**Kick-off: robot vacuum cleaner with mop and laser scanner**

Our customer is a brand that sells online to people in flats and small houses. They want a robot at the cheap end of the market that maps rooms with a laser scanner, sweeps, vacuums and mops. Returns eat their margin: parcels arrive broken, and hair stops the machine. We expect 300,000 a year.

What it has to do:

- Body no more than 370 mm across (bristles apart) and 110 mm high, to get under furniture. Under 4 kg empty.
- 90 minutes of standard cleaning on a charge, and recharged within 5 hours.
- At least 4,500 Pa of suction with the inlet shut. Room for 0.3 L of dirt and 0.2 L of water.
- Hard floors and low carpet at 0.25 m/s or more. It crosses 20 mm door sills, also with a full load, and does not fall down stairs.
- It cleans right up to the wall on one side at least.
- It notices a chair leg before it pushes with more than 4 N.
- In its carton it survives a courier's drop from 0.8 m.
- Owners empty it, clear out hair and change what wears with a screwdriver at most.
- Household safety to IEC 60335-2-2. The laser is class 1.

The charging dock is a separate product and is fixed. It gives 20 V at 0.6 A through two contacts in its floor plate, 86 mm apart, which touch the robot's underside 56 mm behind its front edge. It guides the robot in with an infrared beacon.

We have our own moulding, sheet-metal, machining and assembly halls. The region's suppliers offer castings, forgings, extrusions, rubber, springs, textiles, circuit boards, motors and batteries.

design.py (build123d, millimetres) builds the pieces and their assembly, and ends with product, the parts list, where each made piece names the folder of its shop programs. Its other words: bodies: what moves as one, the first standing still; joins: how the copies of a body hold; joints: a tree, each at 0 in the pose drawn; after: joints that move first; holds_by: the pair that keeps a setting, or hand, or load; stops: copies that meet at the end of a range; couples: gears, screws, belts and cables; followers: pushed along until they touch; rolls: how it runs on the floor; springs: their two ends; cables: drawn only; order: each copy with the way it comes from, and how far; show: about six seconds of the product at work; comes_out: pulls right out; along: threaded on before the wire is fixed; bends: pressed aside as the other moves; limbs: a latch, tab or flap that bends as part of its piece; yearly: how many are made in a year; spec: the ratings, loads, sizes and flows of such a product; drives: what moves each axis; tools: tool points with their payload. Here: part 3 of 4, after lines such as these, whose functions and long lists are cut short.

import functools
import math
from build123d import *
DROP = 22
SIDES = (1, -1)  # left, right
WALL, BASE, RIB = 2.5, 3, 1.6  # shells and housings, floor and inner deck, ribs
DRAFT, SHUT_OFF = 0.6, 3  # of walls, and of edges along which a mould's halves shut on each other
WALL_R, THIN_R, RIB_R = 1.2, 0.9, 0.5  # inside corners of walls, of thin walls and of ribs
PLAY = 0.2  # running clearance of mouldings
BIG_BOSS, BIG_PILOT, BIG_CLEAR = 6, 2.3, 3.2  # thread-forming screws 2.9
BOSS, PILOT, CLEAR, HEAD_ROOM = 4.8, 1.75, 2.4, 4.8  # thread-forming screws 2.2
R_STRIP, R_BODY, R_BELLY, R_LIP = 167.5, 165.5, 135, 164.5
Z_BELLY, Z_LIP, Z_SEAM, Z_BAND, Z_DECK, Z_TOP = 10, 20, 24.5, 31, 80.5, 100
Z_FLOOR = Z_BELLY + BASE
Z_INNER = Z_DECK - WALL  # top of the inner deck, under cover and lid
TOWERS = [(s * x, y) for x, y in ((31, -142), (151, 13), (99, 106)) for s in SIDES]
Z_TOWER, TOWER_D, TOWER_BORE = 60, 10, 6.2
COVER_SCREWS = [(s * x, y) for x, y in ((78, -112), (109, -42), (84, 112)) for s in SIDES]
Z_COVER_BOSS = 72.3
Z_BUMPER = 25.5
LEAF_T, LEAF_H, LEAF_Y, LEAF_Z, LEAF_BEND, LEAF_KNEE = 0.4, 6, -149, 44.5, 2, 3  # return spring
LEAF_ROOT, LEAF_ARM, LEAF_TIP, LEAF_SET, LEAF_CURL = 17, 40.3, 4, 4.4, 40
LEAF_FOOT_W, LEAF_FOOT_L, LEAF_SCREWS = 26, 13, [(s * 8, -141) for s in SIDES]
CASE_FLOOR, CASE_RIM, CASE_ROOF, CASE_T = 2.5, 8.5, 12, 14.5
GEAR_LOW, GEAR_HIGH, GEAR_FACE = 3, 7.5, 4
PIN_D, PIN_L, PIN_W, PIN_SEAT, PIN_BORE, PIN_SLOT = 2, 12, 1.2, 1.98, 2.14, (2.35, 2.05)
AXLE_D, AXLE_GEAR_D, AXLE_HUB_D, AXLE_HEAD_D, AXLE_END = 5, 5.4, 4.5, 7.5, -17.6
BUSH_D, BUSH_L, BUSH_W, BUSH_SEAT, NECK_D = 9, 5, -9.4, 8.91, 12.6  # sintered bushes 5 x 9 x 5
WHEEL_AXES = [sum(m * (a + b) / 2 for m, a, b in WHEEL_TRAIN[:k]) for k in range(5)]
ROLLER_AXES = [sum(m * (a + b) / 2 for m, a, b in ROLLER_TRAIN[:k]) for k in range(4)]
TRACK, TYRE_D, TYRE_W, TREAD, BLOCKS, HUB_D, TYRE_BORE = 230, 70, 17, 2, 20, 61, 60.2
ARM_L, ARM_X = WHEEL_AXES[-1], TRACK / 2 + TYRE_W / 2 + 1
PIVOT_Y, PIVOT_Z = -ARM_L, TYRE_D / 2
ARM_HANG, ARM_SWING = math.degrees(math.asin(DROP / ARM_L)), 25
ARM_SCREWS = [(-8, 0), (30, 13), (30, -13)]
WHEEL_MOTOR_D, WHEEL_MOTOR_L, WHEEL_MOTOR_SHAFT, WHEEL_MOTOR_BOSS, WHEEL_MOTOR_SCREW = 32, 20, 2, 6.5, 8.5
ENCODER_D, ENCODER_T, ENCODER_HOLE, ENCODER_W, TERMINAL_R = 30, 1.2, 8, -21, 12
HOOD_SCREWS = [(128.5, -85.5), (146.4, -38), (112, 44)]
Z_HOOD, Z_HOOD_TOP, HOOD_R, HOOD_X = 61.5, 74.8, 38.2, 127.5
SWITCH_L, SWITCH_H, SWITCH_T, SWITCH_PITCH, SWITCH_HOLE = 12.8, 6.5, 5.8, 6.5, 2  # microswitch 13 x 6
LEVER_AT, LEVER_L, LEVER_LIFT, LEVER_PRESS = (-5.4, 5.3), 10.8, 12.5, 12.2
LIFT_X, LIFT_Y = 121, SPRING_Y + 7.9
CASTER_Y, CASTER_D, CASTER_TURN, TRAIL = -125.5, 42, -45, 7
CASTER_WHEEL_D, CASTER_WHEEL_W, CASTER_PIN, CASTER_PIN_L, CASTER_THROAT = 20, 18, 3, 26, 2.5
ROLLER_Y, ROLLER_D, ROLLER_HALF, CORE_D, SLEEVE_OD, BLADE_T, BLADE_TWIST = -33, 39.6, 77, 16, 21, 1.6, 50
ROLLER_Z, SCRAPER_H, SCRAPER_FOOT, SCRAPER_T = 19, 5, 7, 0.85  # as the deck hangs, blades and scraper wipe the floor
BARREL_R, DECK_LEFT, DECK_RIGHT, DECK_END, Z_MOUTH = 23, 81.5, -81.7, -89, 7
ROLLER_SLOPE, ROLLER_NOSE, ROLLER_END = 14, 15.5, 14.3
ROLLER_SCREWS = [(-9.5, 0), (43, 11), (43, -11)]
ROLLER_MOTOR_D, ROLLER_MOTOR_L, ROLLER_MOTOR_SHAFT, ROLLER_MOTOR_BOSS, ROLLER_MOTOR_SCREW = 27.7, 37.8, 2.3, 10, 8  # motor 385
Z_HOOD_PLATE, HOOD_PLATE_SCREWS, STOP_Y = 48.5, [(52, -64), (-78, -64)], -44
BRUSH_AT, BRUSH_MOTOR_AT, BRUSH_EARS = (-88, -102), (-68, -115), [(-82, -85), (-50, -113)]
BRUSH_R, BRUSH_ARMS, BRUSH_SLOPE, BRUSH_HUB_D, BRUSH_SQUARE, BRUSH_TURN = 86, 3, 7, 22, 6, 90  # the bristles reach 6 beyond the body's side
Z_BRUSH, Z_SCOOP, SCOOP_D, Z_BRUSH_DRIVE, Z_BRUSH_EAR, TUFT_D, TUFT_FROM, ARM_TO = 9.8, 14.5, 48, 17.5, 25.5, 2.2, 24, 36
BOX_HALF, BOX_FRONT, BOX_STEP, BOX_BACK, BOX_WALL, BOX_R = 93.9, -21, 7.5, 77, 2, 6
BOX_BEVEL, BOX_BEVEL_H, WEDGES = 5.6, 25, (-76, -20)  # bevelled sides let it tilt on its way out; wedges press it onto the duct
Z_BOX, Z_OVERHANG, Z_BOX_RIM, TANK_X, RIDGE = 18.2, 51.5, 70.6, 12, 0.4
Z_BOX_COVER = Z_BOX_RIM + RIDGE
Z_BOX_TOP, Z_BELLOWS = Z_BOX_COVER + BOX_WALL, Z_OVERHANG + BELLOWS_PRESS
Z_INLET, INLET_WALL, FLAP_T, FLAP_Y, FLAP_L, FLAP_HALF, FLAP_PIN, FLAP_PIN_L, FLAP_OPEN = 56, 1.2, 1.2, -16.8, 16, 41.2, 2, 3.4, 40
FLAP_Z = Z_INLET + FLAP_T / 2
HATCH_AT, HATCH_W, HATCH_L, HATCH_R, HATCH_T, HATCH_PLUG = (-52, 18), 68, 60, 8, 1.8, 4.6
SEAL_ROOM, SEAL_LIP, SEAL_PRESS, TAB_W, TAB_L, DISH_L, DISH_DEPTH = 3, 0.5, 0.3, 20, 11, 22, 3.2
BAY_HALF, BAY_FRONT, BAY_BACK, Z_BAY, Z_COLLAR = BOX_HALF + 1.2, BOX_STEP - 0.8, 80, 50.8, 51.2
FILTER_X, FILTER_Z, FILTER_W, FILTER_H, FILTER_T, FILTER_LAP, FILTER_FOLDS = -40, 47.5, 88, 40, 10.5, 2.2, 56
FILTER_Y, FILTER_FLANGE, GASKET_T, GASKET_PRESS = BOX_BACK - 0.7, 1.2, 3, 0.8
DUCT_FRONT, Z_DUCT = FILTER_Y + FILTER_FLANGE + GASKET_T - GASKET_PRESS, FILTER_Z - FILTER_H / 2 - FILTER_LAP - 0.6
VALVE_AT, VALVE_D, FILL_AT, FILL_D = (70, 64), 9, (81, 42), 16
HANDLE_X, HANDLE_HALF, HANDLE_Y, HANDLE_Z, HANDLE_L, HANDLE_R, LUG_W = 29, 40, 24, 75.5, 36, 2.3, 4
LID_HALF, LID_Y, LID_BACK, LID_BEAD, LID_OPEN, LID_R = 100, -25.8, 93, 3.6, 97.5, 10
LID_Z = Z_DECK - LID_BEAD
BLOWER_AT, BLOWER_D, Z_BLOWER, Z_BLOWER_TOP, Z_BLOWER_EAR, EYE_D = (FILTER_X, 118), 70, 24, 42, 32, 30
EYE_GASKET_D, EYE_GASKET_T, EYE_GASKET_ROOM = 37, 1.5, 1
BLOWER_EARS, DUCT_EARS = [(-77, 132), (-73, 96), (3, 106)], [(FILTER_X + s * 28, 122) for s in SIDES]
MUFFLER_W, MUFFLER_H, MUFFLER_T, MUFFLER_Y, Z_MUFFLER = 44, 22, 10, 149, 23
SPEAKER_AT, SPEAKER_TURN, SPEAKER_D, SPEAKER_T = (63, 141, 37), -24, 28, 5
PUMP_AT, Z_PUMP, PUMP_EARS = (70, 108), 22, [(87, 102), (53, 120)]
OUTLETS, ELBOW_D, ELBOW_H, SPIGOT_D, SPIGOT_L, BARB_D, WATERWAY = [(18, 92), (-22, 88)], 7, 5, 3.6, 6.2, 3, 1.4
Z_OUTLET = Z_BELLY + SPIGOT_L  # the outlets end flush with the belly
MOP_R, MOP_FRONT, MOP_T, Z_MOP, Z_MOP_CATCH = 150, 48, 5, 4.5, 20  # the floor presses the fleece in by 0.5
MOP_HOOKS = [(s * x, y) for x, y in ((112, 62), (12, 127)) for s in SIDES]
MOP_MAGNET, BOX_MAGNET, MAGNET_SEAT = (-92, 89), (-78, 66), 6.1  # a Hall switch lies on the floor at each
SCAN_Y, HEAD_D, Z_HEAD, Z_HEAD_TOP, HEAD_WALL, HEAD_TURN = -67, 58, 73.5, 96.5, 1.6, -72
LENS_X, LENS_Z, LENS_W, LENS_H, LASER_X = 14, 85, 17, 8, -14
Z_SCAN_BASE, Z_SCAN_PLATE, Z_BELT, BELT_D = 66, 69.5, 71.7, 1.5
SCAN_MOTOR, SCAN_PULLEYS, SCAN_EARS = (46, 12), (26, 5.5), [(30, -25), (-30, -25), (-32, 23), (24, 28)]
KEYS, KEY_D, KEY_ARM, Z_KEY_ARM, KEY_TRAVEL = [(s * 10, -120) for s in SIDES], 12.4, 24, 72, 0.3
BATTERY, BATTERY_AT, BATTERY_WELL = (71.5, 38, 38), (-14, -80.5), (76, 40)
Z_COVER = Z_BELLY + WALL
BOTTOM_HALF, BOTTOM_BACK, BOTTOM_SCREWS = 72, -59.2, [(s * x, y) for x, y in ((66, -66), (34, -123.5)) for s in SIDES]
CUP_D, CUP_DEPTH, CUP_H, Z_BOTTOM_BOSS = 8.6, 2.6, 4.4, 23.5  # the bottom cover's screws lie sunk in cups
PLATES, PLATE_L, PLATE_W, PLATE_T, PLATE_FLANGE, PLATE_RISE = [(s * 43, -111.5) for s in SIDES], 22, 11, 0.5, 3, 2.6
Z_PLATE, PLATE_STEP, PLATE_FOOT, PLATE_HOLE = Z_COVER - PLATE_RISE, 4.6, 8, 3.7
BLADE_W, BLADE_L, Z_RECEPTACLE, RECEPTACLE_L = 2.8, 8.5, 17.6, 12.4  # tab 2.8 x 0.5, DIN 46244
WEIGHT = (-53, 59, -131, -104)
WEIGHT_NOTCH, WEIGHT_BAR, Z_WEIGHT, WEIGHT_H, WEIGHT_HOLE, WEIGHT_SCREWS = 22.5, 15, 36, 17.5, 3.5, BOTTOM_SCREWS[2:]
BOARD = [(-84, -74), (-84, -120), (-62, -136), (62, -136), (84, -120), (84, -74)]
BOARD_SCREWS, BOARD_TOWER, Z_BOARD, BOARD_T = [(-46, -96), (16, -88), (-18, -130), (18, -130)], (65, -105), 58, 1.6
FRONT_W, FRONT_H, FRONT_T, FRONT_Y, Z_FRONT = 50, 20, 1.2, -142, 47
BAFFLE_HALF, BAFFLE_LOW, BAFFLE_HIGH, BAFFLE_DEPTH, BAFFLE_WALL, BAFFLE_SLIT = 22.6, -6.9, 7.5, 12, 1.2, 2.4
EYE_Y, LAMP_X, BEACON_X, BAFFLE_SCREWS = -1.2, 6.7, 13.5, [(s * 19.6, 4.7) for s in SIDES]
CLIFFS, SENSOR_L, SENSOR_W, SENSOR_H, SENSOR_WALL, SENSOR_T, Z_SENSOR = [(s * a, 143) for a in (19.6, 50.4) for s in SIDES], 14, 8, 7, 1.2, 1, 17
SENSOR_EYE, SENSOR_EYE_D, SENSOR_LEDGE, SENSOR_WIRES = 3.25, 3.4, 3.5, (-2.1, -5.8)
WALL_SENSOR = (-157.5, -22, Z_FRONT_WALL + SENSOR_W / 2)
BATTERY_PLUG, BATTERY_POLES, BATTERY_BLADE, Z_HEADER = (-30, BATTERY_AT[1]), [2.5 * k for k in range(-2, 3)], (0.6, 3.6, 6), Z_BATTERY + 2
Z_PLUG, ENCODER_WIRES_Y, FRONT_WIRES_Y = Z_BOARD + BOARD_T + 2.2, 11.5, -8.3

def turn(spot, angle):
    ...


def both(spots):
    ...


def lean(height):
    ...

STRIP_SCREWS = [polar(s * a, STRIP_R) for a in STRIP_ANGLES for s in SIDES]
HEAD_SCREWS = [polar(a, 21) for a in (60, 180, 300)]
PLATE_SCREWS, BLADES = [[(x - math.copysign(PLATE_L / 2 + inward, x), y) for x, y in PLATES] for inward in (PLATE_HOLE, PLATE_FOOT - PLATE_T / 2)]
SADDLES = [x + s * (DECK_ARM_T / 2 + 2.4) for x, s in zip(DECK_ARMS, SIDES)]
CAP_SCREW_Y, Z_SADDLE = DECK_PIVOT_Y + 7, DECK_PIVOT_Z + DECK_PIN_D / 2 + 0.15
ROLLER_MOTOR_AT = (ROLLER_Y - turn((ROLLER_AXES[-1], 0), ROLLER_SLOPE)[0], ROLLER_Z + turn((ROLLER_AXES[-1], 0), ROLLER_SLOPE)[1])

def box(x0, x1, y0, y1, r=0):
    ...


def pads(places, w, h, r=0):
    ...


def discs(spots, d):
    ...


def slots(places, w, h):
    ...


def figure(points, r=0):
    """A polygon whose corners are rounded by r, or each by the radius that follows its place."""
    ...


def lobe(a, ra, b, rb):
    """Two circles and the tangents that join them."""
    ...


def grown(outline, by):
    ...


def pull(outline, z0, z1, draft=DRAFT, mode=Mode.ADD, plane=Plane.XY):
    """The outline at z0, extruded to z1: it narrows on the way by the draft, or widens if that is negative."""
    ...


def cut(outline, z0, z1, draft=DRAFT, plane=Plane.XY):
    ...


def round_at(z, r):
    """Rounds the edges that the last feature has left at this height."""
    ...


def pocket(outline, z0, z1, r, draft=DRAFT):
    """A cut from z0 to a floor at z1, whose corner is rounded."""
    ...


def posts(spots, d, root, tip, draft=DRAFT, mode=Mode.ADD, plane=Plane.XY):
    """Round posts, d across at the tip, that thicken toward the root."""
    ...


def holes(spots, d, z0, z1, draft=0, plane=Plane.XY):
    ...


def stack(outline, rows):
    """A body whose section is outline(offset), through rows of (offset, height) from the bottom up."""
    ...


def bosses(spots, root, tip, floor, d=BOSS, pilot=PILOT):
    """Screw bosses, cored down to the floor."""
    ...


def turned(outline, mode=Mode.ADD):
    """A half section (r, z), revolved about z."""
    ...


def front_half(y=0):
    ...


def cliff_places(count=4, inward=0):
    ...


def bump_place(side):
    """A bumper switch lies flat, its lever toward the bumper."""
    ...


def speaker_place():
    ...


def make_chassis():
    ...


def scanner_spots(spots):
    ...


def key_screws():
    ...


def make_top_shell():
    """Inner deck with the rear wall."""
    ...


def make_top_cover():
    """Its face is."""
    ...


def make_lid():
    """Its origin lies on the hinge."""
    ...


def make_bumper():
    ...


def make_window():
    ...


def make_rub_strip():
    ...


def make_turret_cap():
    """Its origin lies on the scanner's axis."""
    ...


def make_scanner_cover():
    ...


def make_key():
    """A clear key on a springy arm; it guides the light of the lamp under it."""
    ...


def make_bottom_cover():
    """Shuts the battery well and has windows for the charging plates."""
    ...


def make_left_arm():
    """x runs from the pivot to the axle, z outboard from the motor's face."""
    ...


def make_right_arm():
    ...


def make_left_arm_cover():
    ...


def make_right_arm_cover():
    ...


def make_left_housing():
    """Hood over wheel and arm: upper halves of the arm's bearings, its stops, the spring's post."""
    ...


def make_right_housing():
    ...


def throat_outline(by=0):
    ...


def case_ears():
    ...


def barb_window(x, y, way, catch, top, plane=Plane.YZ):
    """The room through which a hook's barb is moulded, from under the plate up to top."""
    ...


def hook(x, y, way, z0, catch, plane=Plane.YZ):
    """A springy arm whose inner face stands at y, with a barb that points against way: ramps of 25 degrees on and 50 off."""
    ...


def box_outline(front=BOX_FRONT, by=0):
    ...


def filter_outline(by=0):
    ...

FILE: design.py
def box_rooms():
    """Dust (0.4 L) lies at the right and over the throat, water (0.26 L) behind a wall at the left."""
    side, front, back, r = BOX_HALF - BOX_WALL, BOX_STEP + BOX_WALL, BOX_BACK - BOX_WALL, BOX_R - BOX_WALL
    over_throat = figure([(-side, BOX_FRONT + BOX_WALL), (side, BOX_FRONT + BOX_WALL), (side, BOX_STEP + 0.2), (TANK_X, BOX_STEP + 0.2), (TANK_X, BOX_STEP + 12), (-side, BOX_STEP + 12)], r + 0.1)
    return box(-side, TANK_X, front, back, r), over_throat, box(TANK_X + 1.6, side, front, back, r)


def box_bevels(inset):
    """Seen from the front: all that lies outside the bevelled sides."""
    x, flank_z = BOX_HALF - BOX_BEVEL - inset, Z_BOX + 2 * BOX_BEVEL_H
    return Sketch([figure([(s * x, Z_BOX), (s * (x + 2 * BOX_BEVEL), flank_z), (s * (x + 2 * BOX_BEVEL), Z_BOX)]).face() for s in SIDES])


def flap_saddles():
    return [(s * (FLAP_HALF + FLAP_PIN_L / 2 + PLAY), FLAP_Y) for s in SIDES]


@functools.cache
def make_box():
    floor, shelf = Z_BOX + BOX_WALL, Z_OVERHANG + BOX_WALL
    with BuildPart() as tub:
        pull(box_outline(), Z_BOX_RIM, Z_OVERHANG)
        pull(box_outline(BOX_STEP), Z_BOX_RIM, Z_BOX)
        step = BOX_STEP + lean(Z_BOX_RIM - Z_OVERHANG)
        gusset = [(step + 1, Z_OVERHANG - 2), (step + lean(2), Z_OVERHANG - 2), (step, Z_OVERHANG, THIN_R), (step - 2, Z_OVERHANG), (step - 2, Z_OVERHANG + 1), (step + 1, Z_OVERHANG + 1)]
        pull(figure(gusset), BOX_R - BOX_HALF, BOX_HALF - BOX_R, 0, plane=Plane.YZ)  # rounds the corner under the overhang
        cut(box_bevels(0), -BAY_BACK, 0, 0, Plane.XZ)
        for room, depth in zip(box_rooms(), (floor, shelf, floor)):
            with BuildPart(mode=Mode.SUBTRACT) as hollow:
                pull(room, Z_BOX_RIM, depth)
                cut(box_bevels(BOX_WALL), -BAY_BACK, 0, 0, Plane.XZ)
                fillet(hollow.edges().group_by(Axis.Z)[0], THIN_R)
        pull(throat_outline(INLET_WALL - 0.2), Z_INLET, shelf - 1, -DRAFT)  # the flap lies on this collar
        pull(pads(flap_saddles(), FLAP_PIN_L - 0.6, FLAP_PIN + 3.4), FLAP_Z + FLAP_PIN / 2, shelf - 1, -DRAFT)
        cut(slots([(FLAP_Y, FLAP_Z + 1.1)], FLAP_PIN + 0.4, FLAP_PIN + 2.4), -FLAP_HALF - 4, FLAP_HALF + 4, 0, Plane.YZ)
        cut(throat_outline(-0.15), Z_INLET, Z_OVERHANG)
        wedge = figure([(BOX_STEP + 1, Z_OVERHANG + 1), (BAY_FRONT, Z_OVERHANG + 1), (BAY_FRONT + 0.03, Z_HOOD_PLATE - 0.5), (BOX_STEP + 0.4, Z_HOOD_PLATE - 4), (BOX_STEP + 1, Z_HOOD_PLATE - 4)])
        for x in WEDGES:
            pull(wedge, x - 1.2, x + 1.2, 0, plane=Plane.YZ)
        cut(filter_outline(), -BOX_BACK - 1, -BOX_BACK + 4, 0, Plane.XZ)
        cut(filter_outline(FILTER_LAP + 0.2), -BOX_BACK - 1, -FILTER_Y, 0, Plane.XZ)
        holes([VALVE_AT], VALVE_D, Z_BOX, floor)
        holes([VALVE_AT], VALVE_D + 2.6, Z_BOX, Z_BOX + 0.8)
        posts([BOX_MAGNET], 9, floor - 1, Z_BOX + 4.5)
        holes([BOX_MAGNET], MAGNET_SEAT, Z_BOX, Z_BOX + 3)
    return tub.part


def hatch_outline(by=0):
    return pads([HATCH_AT], HATCH_W + 2 * by, HATCH_L + 2 * by, HATCH_R + by)


def dish_outline(by=0):
    """Room for a fingertip under the hatch's tab."""
    return pads([(HATCH_AT[0], HATCH_AT[1] + HATCH_L / 2 + 3.2 + DISH_L / 2)], TAB_W + 6 + 2 * by, DISH_L + 2 * by, 4 + by)


def make_box_cover():
    """Welded on by ultrasound. It lies on the energy director, a ridge round both rooms, which the horn melts down."""
    top, under, collar = Z_BOX_TOP, Z_BOX_COVER, Z_BOX_TOP - HATCH_PLUG - 0.4
    dust, over_throat, tank = box_rooms()
    rooms, (stop_y, stop_z) = (dust + over_throat, tank), turn((FLAP_L, FLAP_T / 2), FLAP_OPEN)
    with BuildPart() as cover:
        pull(box_outline(by=-0.9), under, Z_BOX_RIM, 30)
        for room in rooms:
            cut(grown(room, 0.73), Z_BOX_RIM, under, 30)
        pull(box_outline(), under, top, 0)
        for room in rooms:  # a tongue runs round each room and locates the cover for welding
            pull(grown(room, -0.1) - grown(room, -1.4), under, Z_BOX_RIM - 1.5, 0)
        pull(pads([(x, y + 0.3) for x, y in flap_saddles()], FLAP_PIN_L - 1.4, FLAP_PIN + 1.6), FLAP_Z + FLAP_PIN / 2 + RIDGE + PLAY, top - 1, -DRAFT)  # keep the flap in its saddles
        pull(pads([(s * 8, FLAP_Y + stop_y) for s in SIDES], RIB, 4), top - 1, FLAP_Z + stop_z, 0)  # and stop it before it stands upright
        pull(dish_outline(1.5), top - 1, top - DISH_DEPTH - 1.5, 15)
        cut(dish_outline(), top, top - DISH_DEPTH, 15)
        for side in SIDES:
            lug = HANDLE_X + side * (HANDLE_HALF - LUG_W - PLAY)
            pull(lobe((HANDLE_Y, HANDLE_Z), HANDLE_R - 0.1, (HANDLE_Y, top - 1), HANDLE_R + 0.1) & box(0, 99, top - 1, Z_TOP), lug - side * LUG_W, lug, 0, plane=Plane.YZ)
        holes([(HANDLE_Y, HANDLE_Z)], PIN_D + PLAY, HANDLE_X - HANDLE_HALF, HANDLE_X + HANDLE_HALF, plane=Plane.YZ)
        pull(pads([(HANDLE_X + s * 20, HANDLE_Y + way * (HANDLE_L - 3)) for s in SIDES for way in SIDES], 6, 3), top - 1, HANDLE_Z - 1.5, 0)  # the handle lies on these
        holes([FILL_AT], FILL_D, under, top)
        pull(hatch_outline(RIB), top - 1, collar)
        cut(hatch_outline(), top, collar)
        cut(hatch_outline(0.6), top, top - 0.7, 45)
    return cover.part


def make_flap():
    """The air lifts it, and its weight shuts the inlet. Its origin lies on its hinge."""
    with BuildPart() as flap:
        pull(box(-FLAP_HALF, FLAP_HALF, -FLAP_PIN / 2, FLAP_L, 0.8), -FLAP_T / 2, FLAP_T / 2, 0)
        posts([(0, 0)], FLAP_PIN, -FLAP_HALF - FLAP_PIN_L, FLAP_HALF + FLAP_PIN_L, 0, plane=Plane.YZ)
    return flap.part


def grip_outline(by=0):
    return pads([(HATCH_AT[0], HATCH_AT[1] + s * 11.5) for s in SIDES], 26 + 2 * by, 16 + 2 * by, 5 + by)


@functools.cache
def make_hatch():
    """Peeled up by its tab and held by two finger pockets, to empty the dust."""
    top, low = Z_BOX_TOP, Z_BOX_TOP - HATCH_PLUG
    with BuildPart() as hatch:
        pull(hatch_outline(2.5) + pads([(HATCH_AT[0], HATCH_AT[1] + HATCH_L / 2)], TAB_W, 2 * TAB_L, 4), top, top + HATCH_T, 0)
        pull(hatch_outline(-SEAL_ROOM), top, low)
        round_at(top, RIB_R)  # the seal covers this root
        pocket(hatch_outline(-SEAL_ROOM - RIB), low, top, THIN_R)
        pull(grip_outline(HATCH_T), top + 1, top - 7)
        round_at(top, THIN_R)
        fillet(hatch.edges().group_by(Axis.Z)[0], THIN_R + HATCH_T)
        pocket(grip_outline(), top + HATCH_T, top - 7 + HATCH_T, THIN_R)
        round_at(top + HATCH_T, THIN_R + HATCH_T)
    return hatch.part


def make_hatch_seal():
    """A soft band, Shore 50 A, with a thin lip that folds over in the cover's collar: it lets go at about 12 N."""
    top, low, band = Z_BOX_TOP, Z_BOX_TOP - HATCH_PLUG, 1 - SEAL_ROOM
    with BuildPart() as seal:
        add(stack(hatch_outline, [(band, low), (band, low + 1), (SEAL_PRESS, low + 1.4), (SEAL_PRESS, low + 1.4 + SEAL_LIP), (band, low + 1.4 + SEAL_LIP), (band, top)]))
        with BuildPart(mode=Mode.SUBTRACT):
            pull(hatch_outline(), top, top + 1, 0)
            pull(hatch_outline(-SEAL_ROOM), top, low)
            round_at(top, RIB_R)
    return seal.part


def make_handle():
    """Its origin lies on its hinge."""
    with BuildPart() as handle:
        pull(box(-HANDLE_HALF, HANDLE_HALF, -20, HANDLE_L, 10) - box(LUG_W - HANDLE_HALF, HANDLE_HALF - LUG_W, -30, HANDLE_L - 13, 6) - box(-99, 99, -40, 0), -1.5, 1.5, 0)
        for side in SIDES:
            posts([(0, 0)], 2 * HANDLE_R, side * (HANDLE_HALF - LUG_W), side * HANDLE_HALF, 0, plane=Plane.YZ)
        holes([(0, 0)], PIN_SEAT, -HANDLE_HALF, HANDLE_HALF, plane=Plane.YZ)
    return handle.part


def make_fill_plug():
    """Its flange lies on z = 0 and its bead catches under the cover; the small hole lets air into the tank."""
    r, under = FILL_D / 2 + 0.3, -BOX_WALL
    with BuildPart() as plug:
        turned([(0.7, 1.5), (r + 2.2, 1.5), (r + 2.2, 0), (r, 0), (r, under), (r + 0.4, under - 0.3), (r + 0.4, under - 0.7), (r - 0.9, under - 2.2), (r - 2.1, under - 2.2), (r - 2.3, 0), (0.7, 0)])
        pull(slots([(0, r + 4)], 8, 12), 0, 1.5, 0)
    return plug.part


def make_elbow():
    """The tank's coupling and, turned over, each outlet above the cloth; the barb takes tube 4 x 2."""
    with BuildPart() as elbow:
        posts([(0, 0)], ELBOW_D, 0, ELBOW_H, 0)
        posts([(0, 0)], SPIGOT_D, ELBOW_H, ELBOW_H + SPIGOT_L - 1, 0)
        posts([(0, 0)], SPIGOT_D - 2 * math.tan(math.radians(20)), ELBOW_H + SPIGOT_L - 1, ELBOW_H + SPIGOT_L, 20)
        posts([(0, ELBOW_H / 2)], BARB_D, 0, -7, 0, plane=Plane.XZ)
        posts([(0, ELBOW_H / 2)], BARB_D, -7, -10, 5, plane=Plane.XZ)
        holes([(0, 0)], WATERWAY, ELBOW_H + SPIGOT_L, ELBOW_H / 2 - 1, DRAFT)
        holes([(0, ELBOW_H / 2)], WATERWAY - 0.4, -10, 0, DRAFT, Plane.XZ)
    return elbow.part


def make_filter_gasket():
    with BuildPart() as gasket:
        pull(filter_outline(FILTER_LAP) - filter_outline(-1), 0, GASKET_T, 0)
    return gasket.part


def make_blower_gasket():
    with BuildPart() as gasket:
        pull(discs([(0, 0)], EYE_GASKET_D) - discs([(0, 0)], EYE_D), 0, EYE_GASKET_T, 0)
    return gasket.part


def duct_body(inset):
    """Seen from above it narrows from the filter to a round end over the blower's eye."""
    (x, y), half, r = BLOWER_AT, FILTER_W / 2 + FILTER_LAP - inset, EYE_D / 2 + 6 - inset
    front = DUCT_FRONT
    with BuildSketch() as plan:
        with BuildLine():
            end = ThreePointArc(*[Vector(x, y) + Vector(turn((r, 0), a)) for a in (35, 90, 145)])
            Polyline(end @ 1, (x - half + 0.2, front + 6), (x - half, front - inset), (x + half, front - inset), (x + half - 0.2, front + 6), end @ 0)
        make_face()
        if inset:
            fillet(plan.vertices().filter_by_position(Axis.Y, front, y + r), 10)
    with BuildPart() as duct:
        top = FILTER_Z + FILTER_H / 2 + FILTER_LAP - inset
        pull(plan.sketch, Z_BLOWER_TOP, top, DRAFT * (not inset))
        pull(figure([(front - 5, Z_BLOWER_TOP + inset - 0.1), (y + r + 1, Z_BLOWER_TOP + inset * 1.3 - 0.1), (y + r + 1, top - 9), (front + 6, top - 0.2, 30), (front - 5, top)]), x - 60, x + 60, 0, Mode.INTERSECT, Plane.YZ)
        if inset:  # the passage is rounded along its floor and roof
            fillet(duct.edges().filter_by(lambda edge: edge.bounding_box().size.Y > 0.01), WALL_R)
    return duct.part


def make_duct():
    """Leads the air from the filter down into the blower."""
    with BuildPart() as duct:
        add(duct_body(0))
        for ear in DUCT_EARS:
            pull(lobe(BLOWER_AT, 8, ear, 3.4), Z_BLOWER_TOP, Z_BLOWER_TOP + 2, 0)
        half = FILTER_W / 2 + FILTER_LAP
        pull(box(FILTER_X - half + 0.3, FILTER_X + half - 0.3, DUCT_FRONT - 1, DUCT_FRONT + WALL + 0.2), Z_BLOWER_TOP, Z_DUCT)  # the gasket bears on this apron too
        cut(front_half(DUCT_FRONT), Z_DUCT, Z_BLOWER_TOP, 0)
        fillet(duct.edges().filter_by(Axis.X).sort_by_distance((FILTER_X, DUCT_FRONT + WALL, Z_BLOWER_TOP))[0], WALL_R)
        add(duct_body(WALL), mode=Mode.SUBTRACT)
        bars = pads([(BLOWER_AT[0] + s * 5.5, BLOWER_AT[1]) for s in SIDES], RIB, EYE_D + 2)  # keep fingers from the impeller
        cut(discs([BLOWER_AT], EYE_D) - bars, Z_BLOWER_TOP, Z_BLOWER_TOP + 4, 0)
        holes([BLOWER_AT], EYE_GASKET_D + 0.8, Z_BLOWER_TOP, Z_BLOWER_TOP + EYE_GASKET_ROOM)
        top = FILTER_Z + FILTER_H / 2 + FILTER_LAP
        cut(figure([(DUCT_FRONT, top - 1.3), (DUCT_FRONT + 1.4, top + 0.5), (DUCT_FRONT, top + 0.5)]), -R_BODY, R_BODY, 0, Plane.YZ)  # leads the filter's gasket in
        lip = Z_BLOWER_TOP + WALL
        cut(figure([(DUCT_FRONT, lip - 2), (DUCT_FRONT + 2.4, lip + 1.6), (DUCT_FRONT, lip + 1.6)]), FILTER_X - half + WALL, FILTER_X + half - WALL, 0, Plane.YZ)
        holes(DUCT_EARS, CLEAR, Z_BLOWER_TOP, Z_BLOWER_TOP + 2)
    return duct.part


def make_muffler():
    with BuildPart() as foam:
        pull(pads([(0, 0)], MUFFLER_W, MUFFLER_H, 1), 0, MUFFLER_T, 0)
    return foam.part


def mop_outline():
    with BuildSketch() as outline:
        Circle(MOP_R)
        add(front_half(MOP_FRONT), mode=Mode.SUBTRACT)
        fillet(outline.vertices().group_by(Axis.Y)[0], 8)
    return outline.sketch


def mop_hooks():
    """Each barb points outward."""
    return [(-y, x + math.copysign(1.7, x), -math.copysign(1, x)) for x, y in MOP_HOOKS]


def mop_windows(rise=-0.1):
    """They end so far above the catches."""
    return [barb_window(*place, Z_MOP_CATCH, Z_MOP_CATCH + rise, Plane.XZ) for place in mop_hooks()]


def make_mop_holder():
    """Clips under the rear."""
    top = Z_MOP + BASE
    with BuildPart() as holder:
        pull(mop_outline(), Z_MOP, top, 0)
        pull(pads([(0, y) for y in (53, 66, 79)], 206, 2) + pads([(0, 98)], 170, 2) + pads([(0, 112)], 140, 2) + pads([(s * x, 82.5) for x in (0, 12, 32, 50, 68) for s in SIDES], 2, 59), top - 1, Z_BELLY)
        posts([MOP_MAGNET], 9, top - 1, Z_BELLY - 0.3)
        holes([MOP_MAGNET], MAGNET_SEAT, Z_BELLY, Z_BELLY - 3.3)
        posts(OUTLETS, SPIGOT_D + 5.4, top - 1, Z_BELLY)
        holes(OUTLETS, SPIGOT_D + 2.4, Z_BELLY, Z_MOP, DRAFT)
        for place in mop_hooks():
            hook(*place, top - 1, Z_MOP_CATCH, Plane.XZ)
        add(mop_windows(), mode=Mode.SUBTRACT)
    return holder.part


def make_mop_pad():
    with BuildPart() as pad:
        pull(mop_outline(), 0, MOP_T, 0)
    return pad.part


# Sheet metal
def strip_section(start, heading, moves, thickness):
    """Section of a bent strip along its left face: a number is a straight, (angle, inner radius) a bend to the left."""
    with BuildSketch() as section:
        with BuildLine():
            ends = []
            for out in (0, thickness):
                way = heading
                at = first = Vector(start) + Vector(turn((0, -out), way))
                for move in moves:
                    if isinstance(move, tuple):
                        r = move[1] + (out if move[0] > 0 else thickness - out)
                        at = JernArc(at, turn((1, 0), way), r, move[0]) @ 1
                        way += move[0]
                    else:
                        at = Line(at, at + Vector(turn((move, 0), way))) @ 1
                ends.append((first, at))
            for a, b in zip(*ends):
                Line(a, b)
        make_face()
    return section.sketch


def make_leaf_spring():
    """A foot on z = 0 and a web under its front edge, with a leaf to each side."""
    r, drop = LEAF_BEND, LEAF_KNEE + LEAF_T
    leaf = [LEAF_ROOT, (-LEAF_SET, r), LEAF_ARM, (LEAF_CURL, r), LEAF_TIP]
    with BuildPart() as spring:
        pull(strip_section((0, LEAF_T), 0, leaf, LEAF_T), -drop - 1, -drop - 1 - LEAF_H, 0)
        mirror(about=Plane.YZ)
        pull(strip_section((LEAF_FOOT_L, -LEAF_T), 180, [LEAF_FOOT_L - drop, (90, LEAF_KNEE), 2], LEAF_T), -LEAF_FOOT_W / 2, LEAF_FOOT_W / 2, 0, plane=Plane.YZ)
        holes([(x, y - LEAF_Y) for x, y in LEAF_SCREWS], CLEAR, 1, -1)
    return spring.part


def make_charging_plate():
    """Its face lies on z = 0. One end is trapped above the bottom cover; the other is screwed to the floor, and sends a tab up through it."""
    r, t = PLATE_T, PLATE_T
    run = PLATE_L / 2 - r - t
    flange = [run, (90, r), PLATE_RISE - 2 * r - t, (-90, r), PLATE_FLANGE - r]
    foot = [run, (90, r), PLATE_STEP - 2 * r - t, (-90, r), PLATE_FOOT - 2 * r - t, (90, r), BLADE_L]
    with BuildPart() as plate:
        pull(strip_section((0, t), 0, foot, t), -PLATE_W / 2, PLATE_W / 2, 0, plane=Plane.XZ)
        cut(pads([(PLATE_L / 2 + PLATE_FOOT, s * (PLATE_W + BLADE_W) / 2) for s in SIDES], 3, PLATE_W), 0, PLATE_STEP + BLADE_L + 2, 0)
        holes([(PLATE_L / 2 + PLATE_HOLE, 0)], CLEAR, 0, PLATE_STEP + t)
        pull(strip_section((0, t), 0, flange, t).mirror(Plane.YZ), -PLATE_W / 2, PLATE_W / 2, 0, plane=Plane.XZ)
    return plate.part


# Counterweight
def weight_casting():
    x0, x1, y0, y1 = WEIGHT
    notch = [(-WEIGHT_NOTCH, y0), (-WEIGHT_NOTCH, y1 - WEIGHT_BAR), (WEIGHT_NOTCH, y1 - WEIGHT_BAR), (WEIGHT_NOTCH, y0)]
    with BuildPart() as casting:
        pull(figure([(x0, y0), *notch, (x1, y0), (x1, y1), (x0, y1)], 4), WEIGHT_H, 0, 1.5)
        fillet(casting.edges().group_by(Axis.Z)[0], 1.5)
    return casting.part


def make_counterweight():
    """Keeps 6 N on the caster."""
    with BuildPart() as weight:
        add(weight_casting())
        holes(WEIGHT_SCREWS, WEIGHT_HOLE, 0, WEIGHT_H)
    return weight.part


# Boards and sensors
def make_main_board():
    with BuildPart() as board:
        pull(figure(BOARD), 0, BOARD_T, 0)
        holes([*BOARD_SCREWS, BOARD_TOWER], 2.7, 0, BOARD_T)
    return board.part


def make_front_board():
    with BuildPart() as board:
        pull(pads([(0, 0)], FRONT_W, FRONT_H), 0, FRONT_T, 0)
        holes(BAFFLE_SCREWS, CLEAR, 0, FRONT_T)
    return board.part


def baffle_outline(by=0):
    return box(-BAFFLE_HALF - by, BAFFLE_HALF + by, BAFFLE_LOW - by, BAFFLE_HIGH + by, 1.5 + by)


def make_baffle():
    """Five opaque cells on the front board."""
    front, ribs = BAFFLE_DEPTH - BAFFLE_WALL, [(s * (LAMP_X + way * 2.9), 0.3) for s in SIDES for way in SIDES]
    with BuildPart() as baffle:
        pull(baffle_outline(), 0, BAFFLE_DEPTH)
        with BuildPart(mode=Mode.SUBTRACT) as cells:
            pull(box(BAFFLE_WALL - BAFFLE_HALF, BAFFLE_HALF - BAFFLE_WALL, BAFFLE_LOW + BAFFLE_WALL, BAFFLE_HIGH - BAFFLE_WALL) - pads(ribs, BAFFLE_WALL, FRONT_H), 0, front)
            fillet(cells.edges().filter_by_position(Axis.Z, 1, BAFFLE_DEPTH), BAFFLE_WALL / 2)
        bosses(BAFFLE_SCREWS, front + 0.5, 0, 6.5)
        outer = BAFFLE_HALF - BAFFLE_WALL - 0.3
        cut(pads([(0, EYE_Y)], BAFFLE_SLIT, 6) + pads([(s * (BEACON_X + outer) / 2, EYE_Y - 0.5) for s in SIDES], outer - BEACON_X, 7), front - 1, BAFFLE_DEPTH, 0)
        holes([(s * LAMP_X, EYE_Y) for s in SIDES], 4, front - 1, BAFFLE_DEPTH)
    return baffle.part


def make_encoder_board():
    with BuildPart() as board:
        pull(discs([(0, 0)], ENCODER_D), 0, ENCODER_T, 0)
        holes([(0, 0)], ENCODER_HOLE, 0, ENCODER_T)
        holes([(s * TERMINAL_R, 0) for s in SIDES], 2, 0, ENCODER_T)
    return board.part


def sensor_corners():
    """The leads are soldered on a ledge beside the housing."""
    x, y, chamfered = SENSOR_L / 2, SENSOR_W / 2, 2.6
    half = [(x - chamfered, -y - SENSOR_LEDGE), (x, chamfered - y - SENSOR_LEDGE), (x, y)]
    return half + [(-u, v) for u, v in half[::-1]]


def make_sensor_board():
    with BuildPart() as board:
        pull(figure(sensor_corners()), 0, SENSOR_T, 0)
    return board.part


def make_sensor_housing():
    """Opaque, with a chamber for the lamp and one for the receiver; each looks out through its own hole in the floor, on z = 0."""
    eyes = [(s * SENSOR_EYE, 0) for s in SIDES]
    with BuildPart() as housing:
        pull(pads([(0, 0)], SENSOR_L + 2 * lean(SENSOR_H), SENSOR_W + 2 * lean(SENSOR_H), 1), SENSOR_H, 0)
        cut(pads(eyes, 2 * SENSOR_EYE - SENSOR_WALL, SENSOR_W - 2 * SENSOR_WALL), SENSOR_H, SENSOR_WALL)
        holes(eyes, SENSOR_EYE_D, 0, SENSOR_WALL)
    return housing.part


# Bought parts
def pan_screw(d, length, head_d, head_h, point):
    with BuildPart() as screw:
        turned([(0, -length), (d / 2 - point * 0.49, -length), (d / 2, point - length), (d / 2, 0), (head_d / 2, 0), (head_d / 2, head_h * 0.57), (head_d * 0.32, head_h), (0, head_h)])
        for angle in (0, 90):
            cut(pads([Rot(0, 0, angle)], head_d * 0.5, d * 0.2), head_h, head_h * 0.35, 0)
    return screw.part


def make_shell_screw():
    return pan_screw(2.9, 9.5, 5.5, 2.4, 2.3)


def make_weight_screw():
    return pan_screw(2.9, 25, 5.5, 2.4, 2.3)


def make_screw():
    return pan_screw(2.2, 9.5, 4.2, 1.83, 1.76)


def make_long_screw():
    return pan_screw(2.2, 13, 4.2, 1.83, 1.76)


def make_short_screw():
    return pan_screw(2.2, 6.5, 4.2, 1.83, 1.76)


def make_motor_screw():
    return pan_screw(2.5, 5, 5, 2.1, 0.4)


def dowel(d, length):
    with BuildPart() as pin:
        Cylinder(d / 2, length, align=(Align.CENTER, Align.CENTER, Align.MIN))
        chamfer(pin.edges().filter_by(GeomType.CIRCLE), d / 10)
    return pin.part


def make_pin():
    return dowel(PIN_D, PIN_L)


def make_lid_pin():
    return dowel(PIN_D, PIN_L)


def make_handle_pin():
    return dowel(PIN_D, 2 * LUG_W)


def make_caster_axle():
    return dowel(CASTER_PIN, CASTER_PIN_L)


def make_idle_pin():
    return dowel(AXLE_D, 14)


def make_bush():
    with BuildPart() as bush:
        pull(discs([(0, 0)], BUSH_D) - discs([(0, 0)], AXLE_D + 0.02), 0, BUSH_L, 0)
        chamfer(bush.edges().filter_by(GeomType.CIRCLE), 0.2)
    return bush.part


def make_magnet():
    with BuildPart() as magnet:
        Cylinder(3, 3, align=(Align.CENTER, Align.CENTER, Align.MIN))
    return magnet.part


def can_motor(d, length, shaft, boss, screw, tabs, tab_w):
    """Its face lies on z = 0, its screws along y."""
    with BuildPart() as motor:
        posts([(0, 0)], d, 0, 3 - length, 0)
        fillet(motor.edges().group_by(Axis.Z)[-1], 0.9)
        posts([(0, 0)], d - 1, 3 - length, -length, 0)
        posts([(0, 0)], boss, 2, -length - 2.5, 0)
        pull(pads([(s * tabs, 0) for s in SIDES], 0.4, tab_w), -length, -length - 4, 0)
        holes([(0, 0)], shaft + 0.04, 2, -length - 2.5)
        holes([(0, s * screw) for s in SIDES], 2.5, 0, -3.5)
    return motor.part


def make_wheel_motor():
    return can_motor(WHEEL_MOTOR_D, WHEEL_MOTOR_L, WHEEL_MOTOR_SHAFT, WHEEL_MOTOR_BOSS, WHEEL_MOTOR_SCREW, TERMINAL_R, 1.9)


def make_wheel_motor_shaft():
    with BuildPart() as shaft:
        posts([(0, 0)], WHEEL_MOTOR_SHAFT, GEAR_HIGH + GEAR_FACE, ENCODER_W - 5.5, 0)
    return shaft.part


def make_encoder_magnet():
    with BuildPart() as magnet:
        pull(discs([(0, 0)], 15) - discs([(0, 0)], WHEEL_MOTOR_SHAFT + 0.04), 0, 2.5, 0)
    return magnet.part


def make_lead_sleeve():
    """Holds a wheel's lead on the encoder board, over its solder points."""
    with BuildPart() as sleeve:
        pull(box(-6.5, 6.5, ENCODER_WIRES_Y - 2, ENCODER_WIRES_Y + 4, 1.5), 0, 4.2, 0)
        holes([(0, 2.1)], 2.6, -ENCODER_WIRES_Y, -ENCODER_WIRES_Y - 4, plane=Plane.XZ)
    return sleeve.part


def make_roller_motor():
    return can_motor(ROLLER_MOTOR_D, ROLLER_MOTOR_L, ROLLER_MOTOR_SHAFT, ROLLER_MOTOR_BOSS, ROLLER_MOTOR_SCREW, 9, 2.8)


def make_roller_motor_shaft():
    with BuildPart() as shaft:
        posts([(0, 0)], ROLLER_MOTOR_SHAFT, GEAR_HIGH + GEAR_FACE, -ROLLER_MOTOR_L - 2, 0)
    return shaft.part


def make_brush_drive():
    """An upright motor on a flat gearbox; its origin lies on the output."""
    near = lambda spot: (spot[0] - BRUSH_AT[0], spot[1] - BRUSH_AT[1])
    motor, top = near(BRUSH_MOTOR_AT), Z_BRUSH_EAR + WALL
    with BuildPart() as drive:
        pull(lobe((0, 0), 12, motor, 13.2), Z_BRUSH_DRIVE, top, 0)
        for root, ear in zip(((0, 0), motor), BRUSH_EARS):
            pull(lobe(root, 5, near(ear), 3.5), Z_BRUSH_EAR, top, 0)
        posts([motor], 24.4, top, top + 19, 0)
        posts([motor], 6.5, top, top + 21, 0)
        pull(pads([(motor[0] + s * 8, motor[1]) for s in SIDES], 0.5, 2), top, top + 22, 0)
        posts([(0, 0)], 12.2, Z_BRUSH_DRIVE, Z_SCOOP, 0)
        holes([(0, 0)], 8.1, Z_SCOOP, top - 2)
        holes([near(ear) for ear in BRUSH_EARS], BIG_CLEAR, Z_BRUSH_EAR, top)
    return drive.part


def make_brush_shaft():
    with BuildPart() as shaft:
        posts([(0, 0)], 8, 13.6, Z_BRUSH_EAR + 0.4, 0)
        pull(pads([(0, 0)], BRUSH_SQUARE, BRUSH_SQUARE, 0.8), 9, 13.6, 0)
        holes([(0, 0)], PILOT, 9, 15.5)
    return shaft.part

def make_blower():
    """Scroll with its eye on top and a snout that blows to the rear; motor and driver hang under it."""
    near = lambda spots: [(x - BLOWER_AT[0], y - BLOWER_AT[1]) for x, y in spots]
    snout = lambda by: figure(near([(-27 + by, 112), (-7 - by, 112), (MUFFLER_W / 2 - 2 - by, MUFFLER_Y - 6), (MUFFLER_W / 2 - 2 - by, MUFFLER_Y + by), (-MUFFLER_W / 2 + 2 + by, MUFFLER_Y + by)]))
    with BuildPart() as blower:
        posts([(0, 0)], BLOWER_D, Z_BLOWER, Z_BLOWER_TOP, 0)
        fillet(blower.edges().filter_by(GeomType.CIRCLE), 3)
        pull(snout(0), Z_BLOWER, Z_BLOWER_TOP, 0)
        for ear in near(BLOWER_EARS):
            pull(lobe((0, 0), 8, ear, 4), Z_BLOWER_EAR, Z_BLOWER_EAR + WALL, 0)
        posts([(0, 0)], 36, Z_BLOWER, Z_BLOWER - 7, 0)
        pull(box(-31, -10, -8, 4), Z_BLOWER, Z_BLOWER - 5, 0)  # driver board with its socket
        holes([(0, 0)], BLOWER_D - 6, Z_BLOWER + 2, Z_BLOWER_TOP - 2)
        cut(snout(2), Z_BLOWER + 2, Z_BLOWER_TOP - 2, 0)
        holes([(0, 0)], EYE_D, Z_BLOWER_TOP - 2, Z_BLOWER_TOP)
        holes([(0, 0)], 3.06, Z_BLOWER - 6, Z_BLOWER + 2)
        posts(near(DUCT_EARS), 4.4, Z_BLOWER_TOP - 1, Z_BLOWER_TOP - 6.5, 0)
        holes(near(DUCT_EARS), PILOT, Z_BLOWER_TOP, Z_BLOWER_TOP - 5.5)
        holes(near(BLOWER_EARS), BIG_CLEAR, Z_BLOWER_EAR, Z_BLOWER_EAR + WALL)
    return blower.part


def make_impeller():
    with BuildPart() as impeller:
        posts([(0, 0)], 3, Z_BLOWER - 5.9, Z_BLOWER + 4, 0)
        posts([(0, 0)], 50, Z_BLOWER + 3, Z_BLOWER + 4.2, 0)
        posts([(0, 0)], 5, Z_BLOWER + 4, Z_BLOWER + 9, 35)
        pull(pads([Rot(0, 0, 40 * k) * Pos(17, 0) * Rot(0, 0, 50) for k in range(9)], 16, 1), Z_BLOWER + 4, Z_BLOWER_TOP - 3, 0)
    return impeller.part


def make_pump():
    """A two-channel hose pump: the inlet points forward, both outlets to the right."""
    near = lambda spots: [(x - PUMP_AT[0], y - PUMP_AT[1]) for x, y in spots]
    with BuildPart() as pump:
        pull(pads([(0, 0)], 24, 24, 5), Z_PUMP - 5, Z_PUMP + 10, 0)
        posts([(0, 0)], 20, Z_PUMP + 10, Z_PUMP + 34, 0)
        pull(pads([(s * 6, 0) for s in SIDES], 0.5, 2), Z_PUMP + 34, Z_PUMP + 37, 0)
        for ear in near(PUMP_EARS):
            pull(lobe((0, 0), 5, ear, 3.2), Z_PUMP, Z_PUMP + 2, 0)
        posts([(0, Z_PUMP - 3)], BARB_D, 0, 17, 0, plane=Plane.XZ)
        posts([(-7, Z_PUMP - 3), (0, Z_PUMP - 3)], BARB_D, 0, -17, 0, plane=Plane.YZ)
        holes(near(PUMP_EARS), CLEAR, Z_PUMP, Z_PUMP + 2)
    return pump.part


def make_scanner_base():
    with BuildPart() as base:
        pull(lobe((0, 0), 32, SCAN_MOTOR, 13.5), Z_SCAN_BASE, Z_SCAN_PLATE, 0)
        for ear in SCAN_EARS:
            pull(lobe((0, 0), 10, ear, 3.5), Z_SCAN_BASE, Z_SCAN_PLATE, 0)
        posts([SCAN_MOTOR], 24.4, Z_SCAN_BASE, Z_SCAN_BASE - 12.3, 0)
        pull(box(-19, -9, 16, 22), Z_SCAN_BASE, Z_SCAN_BASE - 5, 0)  # socket
        posts([(0, 0)], 30, Z_SCAN_PLATE, Z_SCAN_PLATE + 4.5, 0)  # inner ring of the thin bearing, round the coils
        holes([SCAN_MOTOR], 2.04, Z_SCAN_BASE - 10, Z_SCAN_PLATE)
        holes(SCAN_EARS, CLEAR, Z_SCAN_BASE, Z_SCAN_PLATE)
    return base.part


def pulley_section(r, bore):
    low, high, floor = Z_SCAN_PLATE + 0.4, Z_HEAD, r - BELT_D / 2
    return [(bore, low), (r + 0.8, low), (r + 0.8, Z_BELT - 1.2), (floor, Z_BELT - 0.7), (floor, Z_BELT + 0.7), (r + 0.8, Z_BELT + 1.2), (r + 0.8, high), (bore, high)]


def make_scanner_rotor():
    """Pulley, range finder with lens and laser, and the posts that carry the cover."""
    with BuildPart() as rotor:
        turned(pulley_section(SCAN_PULLEYS[0], 15.04))
        turned([(15.04, Z_HEAD), (HEAD_D / 2 - HEAD_WALL - 0.2, Z_HEAD - 0.3), (HEAD_D / 2 - HEAD_WALL - 0.2, Z_HEAD + 2.5), (0, Z_HEAD + 2.5), (0, Z_HEAD + 0.6), (15.04, Z_HEAD + 0.6)])
        pull(box(-20, 20, -8, 4, 2), Z_HEAD + 2, LENS_Z + 5, 0)
        posts([(LENS_X, LENS_Z)], 8, 0, 17, 0, plane=Plane.XZ)
        posts([(LASER_X, LENS_Z - 1.5)], 5, 0, 20, 0, plane=Plane.XZ)
        posts(HEAD_SCREWS, BOSS, Z_HEAD + 2, Z_HEAD_TOP - 3.6, 0)
        holes(HEAD_SCREWS, PILOT, Z_HEAD_TOP - 3.6, Z_HEAD_TOP - 10)
    return rotor.part


def make_scanner_pulley():
    with BuildPart() as pulley:
        turned(pulley_section(SCAN_PULLEYS[1], 0))
        posts([(0, 0)], 2, Z_SCAN_BASE - 9.9, Z_BELT, 0)
    return pulley.part


def make_belt():
    path = lobe((0, 0), SCAN_PULLEYS[0], SCAN_MOTOR, SCAN_PULLEYS[1]).wire()
    with BuildPart() as belt:
        with BuildSketch(Plane(path @ 0, z_dir=path % 0)):
            Circle(BELT_D / 2)
        sweep(path=path)
    return belt.part


def make_switch():
    with BuildPart() as case:
        pull(box(-SWITCH_L / 2, SWITCH_L / 2, -1.5, SWITCH_H - 1.5, 0.4), 0, SWITCH_T, 0)
        pull(pads([(x, -3) for x in (-5.08, 0, 5.08)], 0.5, 4), SWITCH_T / 2 - 0.6, SWITCH_T / 2 + 0.6, 0)
        holes([(s * SWITCH_PITCH / 2, 0) for s in SIDES], SWITCH_HOLE, 0, SWITCH_T)
        pull(pads([LEVER_AT], 1.8, 1.8), 0.2, SWITCH_T - 0.2, 0)
        holes([LEVER_AT], 1.3, 1.2, SWITCH_T - 1.2)
        cut(box(LEVER_AT[0], LEVER_AT[0] + 2, LEVER_AT[1] - 0.3, LEVER_AT[1] + 1), 1.2, SWITCH_T - 1.2, 0)
    return case.part


def make_switch_lever():
    """Its origin lies on its hinge."""
    with BuildPart() as lever:
        pull(discs([(0, 0)], 1.2) + box(0, LEVER_L, -0.15, 0.15), 1.3, SWITCH_T - 1.3, 0)
    return lever.part


def make_key_switch():
    with BuildPart() as switch:
        pull(pads([(0, 0)], 6, 6), 0, 3.5, 0)
        holes([(0, 0)], 3.56, 3.5, 2 - KEY_TRAVEL)
    return switch.part


def make_key_plunger():
    with BuildPart() as plunger:
        posts([(0, 0)], 3.5, 2, 7, 0)
    return plunger.part


def make_hall_switch():
    with BuildPart() as switch:
        pull(pads([(0, 0)], 6, 10, 1), 0, 3.5, 0)
    return switch.part


def make_speaker():
    """It sounds toward +z."""
    r = SPEAKER_D / 2
    with BuildPart() as speaker:
        turned([(0, -1.2), (r - 2, -0.5), (r - 2, 0), (r, 0), (r, -3), (r - 3, -3.2), (6.7, -3.2), (6.7, -SPEAKER_T), (0, -SPEAKER_T)])
    return speaker.part


def battery_blades(x):
    return pads([(x + pole, 0) for pole in BATTERY_POLES], *BATTERY_BLADE[:2])


def make_battery():
    """Its five-pole blade socket, 2.5 pitch, lies in the valley between the cells."""
    (length, w, h), x, top = BATTERY, BATTERY_PLUG[0] - BATTERY_AT[0], Z_HEADER - Z_COVER
    with BuildPart() as pack:
        pull(pads([(0, h / 2)], w, h, 9), -length / 2, length / 2, 0, plane=Plane.YZ)
        pull(pads([(x, 0)], 15, 5.8), h - 1, top - 1, 0)
        pull(pads([(x, 0)], 15, 5.8), top - 1, top - PLAY, 45)
        cut(battery_blades(x), top, top - BATTERY_BLADE[2] - 1, 0)
    return pack.part


def make_battery_header():
    """Hangs under the main board; the pack slides onto its blades as it goes into the well."""
    with BuildPart() as header:
        pull(pads([(0, 0)], 14.6, 5.4, 0.5), Z_HEADER, Z_BOARD, 0)
        pull(battery_blades(0), Z_HEADER, Z_HEADER - BATTERY_BLADE[2], 0)
    return header.part


def make_receptacle():
    with BuildPart() as receptacle:
        pull(pads([(0, 0)], 2.2, BLADE_W + 1.4, 0.5), 0, RECEPTACLE_L, 0)
        cut(pads([(0, 0)], PLATE_T - 0.02, BLADE_W), 0, 7.5, 0)
    return receptacle.part


def make_tank_valve():
    """Buttoned into the tank's floor; its slit is drawn as the coupling's spigot holds it open."""
    r, bore = VALVE_D / 2 + 0.3, SPIGOT_D / 2 - 0.2
    with BuildPart() as valve:
        turned([(bore + 0.9, 0), (r + 0.8, 0), (r + 0.8, 0.8), (r, 0.8), (r, BOX_WALL), (r + 0.4, BOX_WALL), (r + 0.4, BOX_WALL + 0.3), (r - 0.5, BOX_WALL + 1.2), (bore + 1.6, BOX_WALL + 1.2),
                (bore + 1.2, BOX_WALL + 3), (bore, BOX_WALL + 3), (bore, 1)])
    return valve.part


def make_filter():
    """Mesh and 170 cm2 of pleated paper in a soft frame whose flange lies on z = 0, with a pull tab at one end."""
    end = FILTER_X - FILTER_W / 2 + 1
    with BuildPart() as pack:
        pull(filter_outline(0.1), 0, 3, 0)
        pull(filter_outline(0.1), 3, FILTER_T, 5)
        pull(filter_outline(FILTER_LAP), -FILTER_FLANGE, 0, 0)
        cut(filter_outline(-1.5), -FILTER_FLANGE, FILTER_T, 0)
        folds = [(end + k * (FILTER_W - 2) / FILTER_FOLDS, 1 + (FILTER_T - 2.5) * (k % 2)) for k in range(FILTER_FOLDS + 1)]
        pull(figure(folds + [(x, z + 1) for x, z in folds[::-1]]), -FILTER_Z - FILTER_H / 2 + 1, -FILTER_Z + FILTER_H / 2 - 1, 0, plane=Plane.XZ)
        pull(figure([(end + 0.1, -1), (end + 0.1, 0), (end + 13, -2), (end + 13, -3)]), -FILTER_Z - 7, -FILTER_Z + 7, 0, plane=Plane.XZ)
    return pack.part


# Where the pieces stand
UP, OVER = Pos(0, 0, DROP), Rot(180, 0, 0)


def at(spot, z=0):
    return Pos(spot[0], spot[1], z + DROP)


def across(x, y, z, slope=0, side=1):
    """A place whose z runs across the robot and whose x runs rearward, falling by slope."""
    return Plane((x, y, z + DROP), x_dir=(0, *turn((1, 0), -slope)), z_dir=(side, 0, 0)).location


def facing_front(x, y, z):
    return at((x, y), z) * Plane.XZ.location


ARMS = [across(s * ARM_X, PIVOT_Y, PIVOT_Z, ARM_HANG, s) for s in SIDES]
AXLES = [arm * Pos(ARM_L, 0) for arm in ARMS]
ENCODERS = [arm * Pos(0, 0, ENCODER_W) * OVER * Rot(0, 0, angle) for arm, angle in zip(ARMS, (180, 0))]
HUBS = [axle * Pos(0, 0, -1 - TYRE_W) for axle in AXLES]
ROLLER_CASE = across(DECK_LEFT, *ROLLER_MOTOR_AT, ROLLER_SLOPE)
ROLLER_AXLE = ROLLER_CASE * Pos(ROLLER_AXES[-1], 0)
ROLLER = ROLLER_AXLE * Pos(0, 0, -DECK_LEFT)
END_CAP = across(DECK_END + 2.3, ROLLER_Y, ROLLER_Z)
CASTER = at((0, CASTER_Y)) * Rot(0, 0, CASTER_TURN)
CASTER_AXLE = CASTER * Pos(0, TRAIL, CASTER_WHEEL_D / 2) * Plane.YZ.location
BRUSH = at(BRUSH_AT) * Rot(0, 0, BRUSH_TURN)
SPEAKER = UP * speaker_place() * Pos(0, 0, SPEAKER_AT[2]) * Rot(-90, 0, 0)
SCANNER = at((0, SCAN_Y))
HEAD = SCANNER * Rot(0, 0, HEAD_TURN)
SWITCHES = [at((LIFT_X, LIFT_Y), Z_HOOD + SWITCH_T) * OVER, at((-LIFT_X, LIFT_Y), Z_HOOD) * Rot(0, 0, 180), *[UP * bump_place(s) for s in SIDES]]
LEVERS = [place * Pos(*LEVER_AT) * Rot(0, 0, LEVER_LIFT) for place in SWITCHES]
SENSORS = [*[UP * place * Pos(0, 0, Z_SENSOR) for place in cliff_places()], across(WALL_SENSOR[0], WALL_SENSOR[1], WALL_SENSOR[2] + lean(SENSOR_H))]
SENSOR_BOARDS = [place * Pos(0, 0, SENSOR_H + SENSOR_T) * OVER for place in SENSORS]
FRONT_BOARD = facing_front(0, FRONT_Y + FRONT_T / 2, Z_FRONT + FRONT_H / 2)
ELBOWS = [at(VALVE_AT, Z_FLOOR), *[at(spot, Z_OUTLET + ELBOW_H) * Rot(0, 0, -90) * Rot(0, 180, 0) for spot in OUTLETS]]
PINS = {"left": [ARMS[0] * Pos(u, 0, PIN_W) for u in WHEEL_AXES[1:-1]], "right": [ARMS[1] * Pos(u, 0, PIN_W) for u in WHEEL_AXES[1:-1]],
        "deck": [ROLLER_CASE * Pos(u, 0, PIN_W) for u in ROLLER_AXES[1:-1]]}
BUSHES = {**{name: [axle * Pos(0, 0, w) for w in (BUSH_W, CASE_FLOOR - BUSH_L)] for name, axle in zip(("left", "right", "deck"), (*AXLES, ROLLER_AXLE))}, "roller": [ROLLER * Pos(0, 0, -ROLLER_HALF - 2)]}
SHELL_SCREWS = {"towers": [at(p, Z_TOWER - WALL) * OVER for p in TOWERS], "hoods": [at(p, PIVOT_Z + WALL) for p in both(HOOD_SCREWS)], "blower": [at(p, Z_BLOWER_EAR + WALL) for p in BLOWER_EARS],
                "brush": [at(p, Z_BRUSH_EAR + WALL) for p in BRUSH_EARS], "bottom": [at(p, Z_BELLY + CUP_DEPTH) * OVER for p in BOTTOM_SCREWS]}
SCREWS = {"left": [ARMS[0] * Pos(*p, CASE_ROOF - 0.2) for p in ARM_SCREWS], "right": [ARMS[1] * Pos(*p, CASE_ROOF - 0.2) for p in ARM_SCREWS], "deck": [ROLLER_CASE * Pos(*p, CASE_ROOF - 0.2) for p in ROLLER_SCREWS],
          "ears": [ROLLER_CASE * Pos(*p, CASE_FLOOR - 0.5) for p in case_ears()], "strip": [at(p, Z_BUMPER - 2) * OVER for p in STRIP_SCREWS], "plate": [at(p, Z_HOOD_PLATE + WALL) for p in HOOD_PLATE_SCREWS],
          "scanner": [at(p, Z_SCAN_BASE) * OVER for p in scanner_spots(SCAN_EARS)], "pivots": [at((x, CAP_SCREW_Y), Z_SADDLE + 2) for x in SADDLES]}
SHORT_SCREWS = {"cover": [at(p, Z_COVER_BOSS - 2) * OVER for p in COVER_SCREWS], "keys": [at(p, Z_KEY_ARM - 1.2) * OVER for p in key_screws()], "head": [HEAD * Pos(*p, Z_HEAD_TOP - 2) for p in HEAD_SCREWS],
                "board": [at(p, Z_BOARD + BOARD_T) for p in (*BOARD_SCREWS, BOARD_TOWER)], "leaf": [at(p, LEAF_Z) for p in LEAF_SCREWS], "pump": [at(p, Z_PUMP + 2) for p in PUMP_EARS],
                "duct": [at(p, Z_BLOWER_TOP + 2) for p in DUCT_EARS], "brush": [at(BRUSH_AT, 7.2) * OVER],
                "plates": [at(p, Z_PLATE + PLATE_STEP) * OVER for p in PLATE_SCREWS], "baffle": [FRONT_BOARD * Pos(*p) * OVER for p in BAFFLE_SCREWS]}
MOTOR_SCREWS = {name: [case * Pos(0, s * r, CASE_FLOOR) for s in SIDES] for name, case, r in zip(("left", "right", "deck"), (*ARMS, ROLLER_CASE), (WHEEL_MOTOR_SCREW, WHEEL_MOTOR_SCREW, ROLLER_MOTOR_SCREW))}


def placed(piece, places):
    places = [p for group in places.values() for p in group] if isinstance(places, dict) else places
    return [place * piece for place in places]


if __name__ == "__main__":
    assembly = Compound(children=[
        UP * make_chassis(),  # Chassis-1
        UP * make_top_shell(),  # Top shell-1
        at((0, 0), Z_INNER) * make_top_cover(),  # Top cover-1
        at((0, LID_Y), LID_Z) * make_lid(),  # Lid-1
        *placed(make_lid_pin(), [across(s * (LID_HALF - 6), LID_Y, LID_Z, 0, s) for s in SIDES]),  # Lid pin
        UP * make_bumper(),  # Bumper-1
        UP * make_window(),  # Window-1
        UP * make_rub_strip(),  # Rub strip-1
        at((0, LEAF_Y), LEAF_Z) * make_leaf_spring(),  # Leaf spring-1
        at((0, 0), Z_BELLY) * make_bottom_cover(),  # Bottom cover-1
        SCANNER * make_turret_cap(),  # Turret cap-1
        HEAD * make_scanner_cover(),  # Scanner cover-1
        SCANNER * make_scanner_base(),  # Scanner base-1
        HEAD * make_scanner_rotor(),  # Scanner rotor-1
        SCANNER * Pos(*SCAN_MOTOR) * make_scanner_pulley(),  # Scanner pulley-1
        SCANNER * Pos(0, 0, Z_BELT) * make_belt(),  # Scanner belt-1
        *placed(make_key(), [at(p) * Rot(0, 0, 180 * (p[0] < 0)) for p in KEYS]),  # Key
        ARMS[0] * make_left_arm(),  # Left arm-1
        ARMS[1] * make_right_arm(),  # Right arm-1
        ARMS[0] * make_left_arm_cover(),  # Left arm cover-1
        ARMS[1] * make_right_arm_cover(),  # Right arm cover-1
        UP * make_left_housing(),  # Left housing-1
        UP * make_right_housing(),  # Right housing-1
        *placed(make_wheel_motor(), ARMS),  # Wheel motor
        *placed(make_wheel_motor_shaft(), ARMS),  # Wheel motor shaft
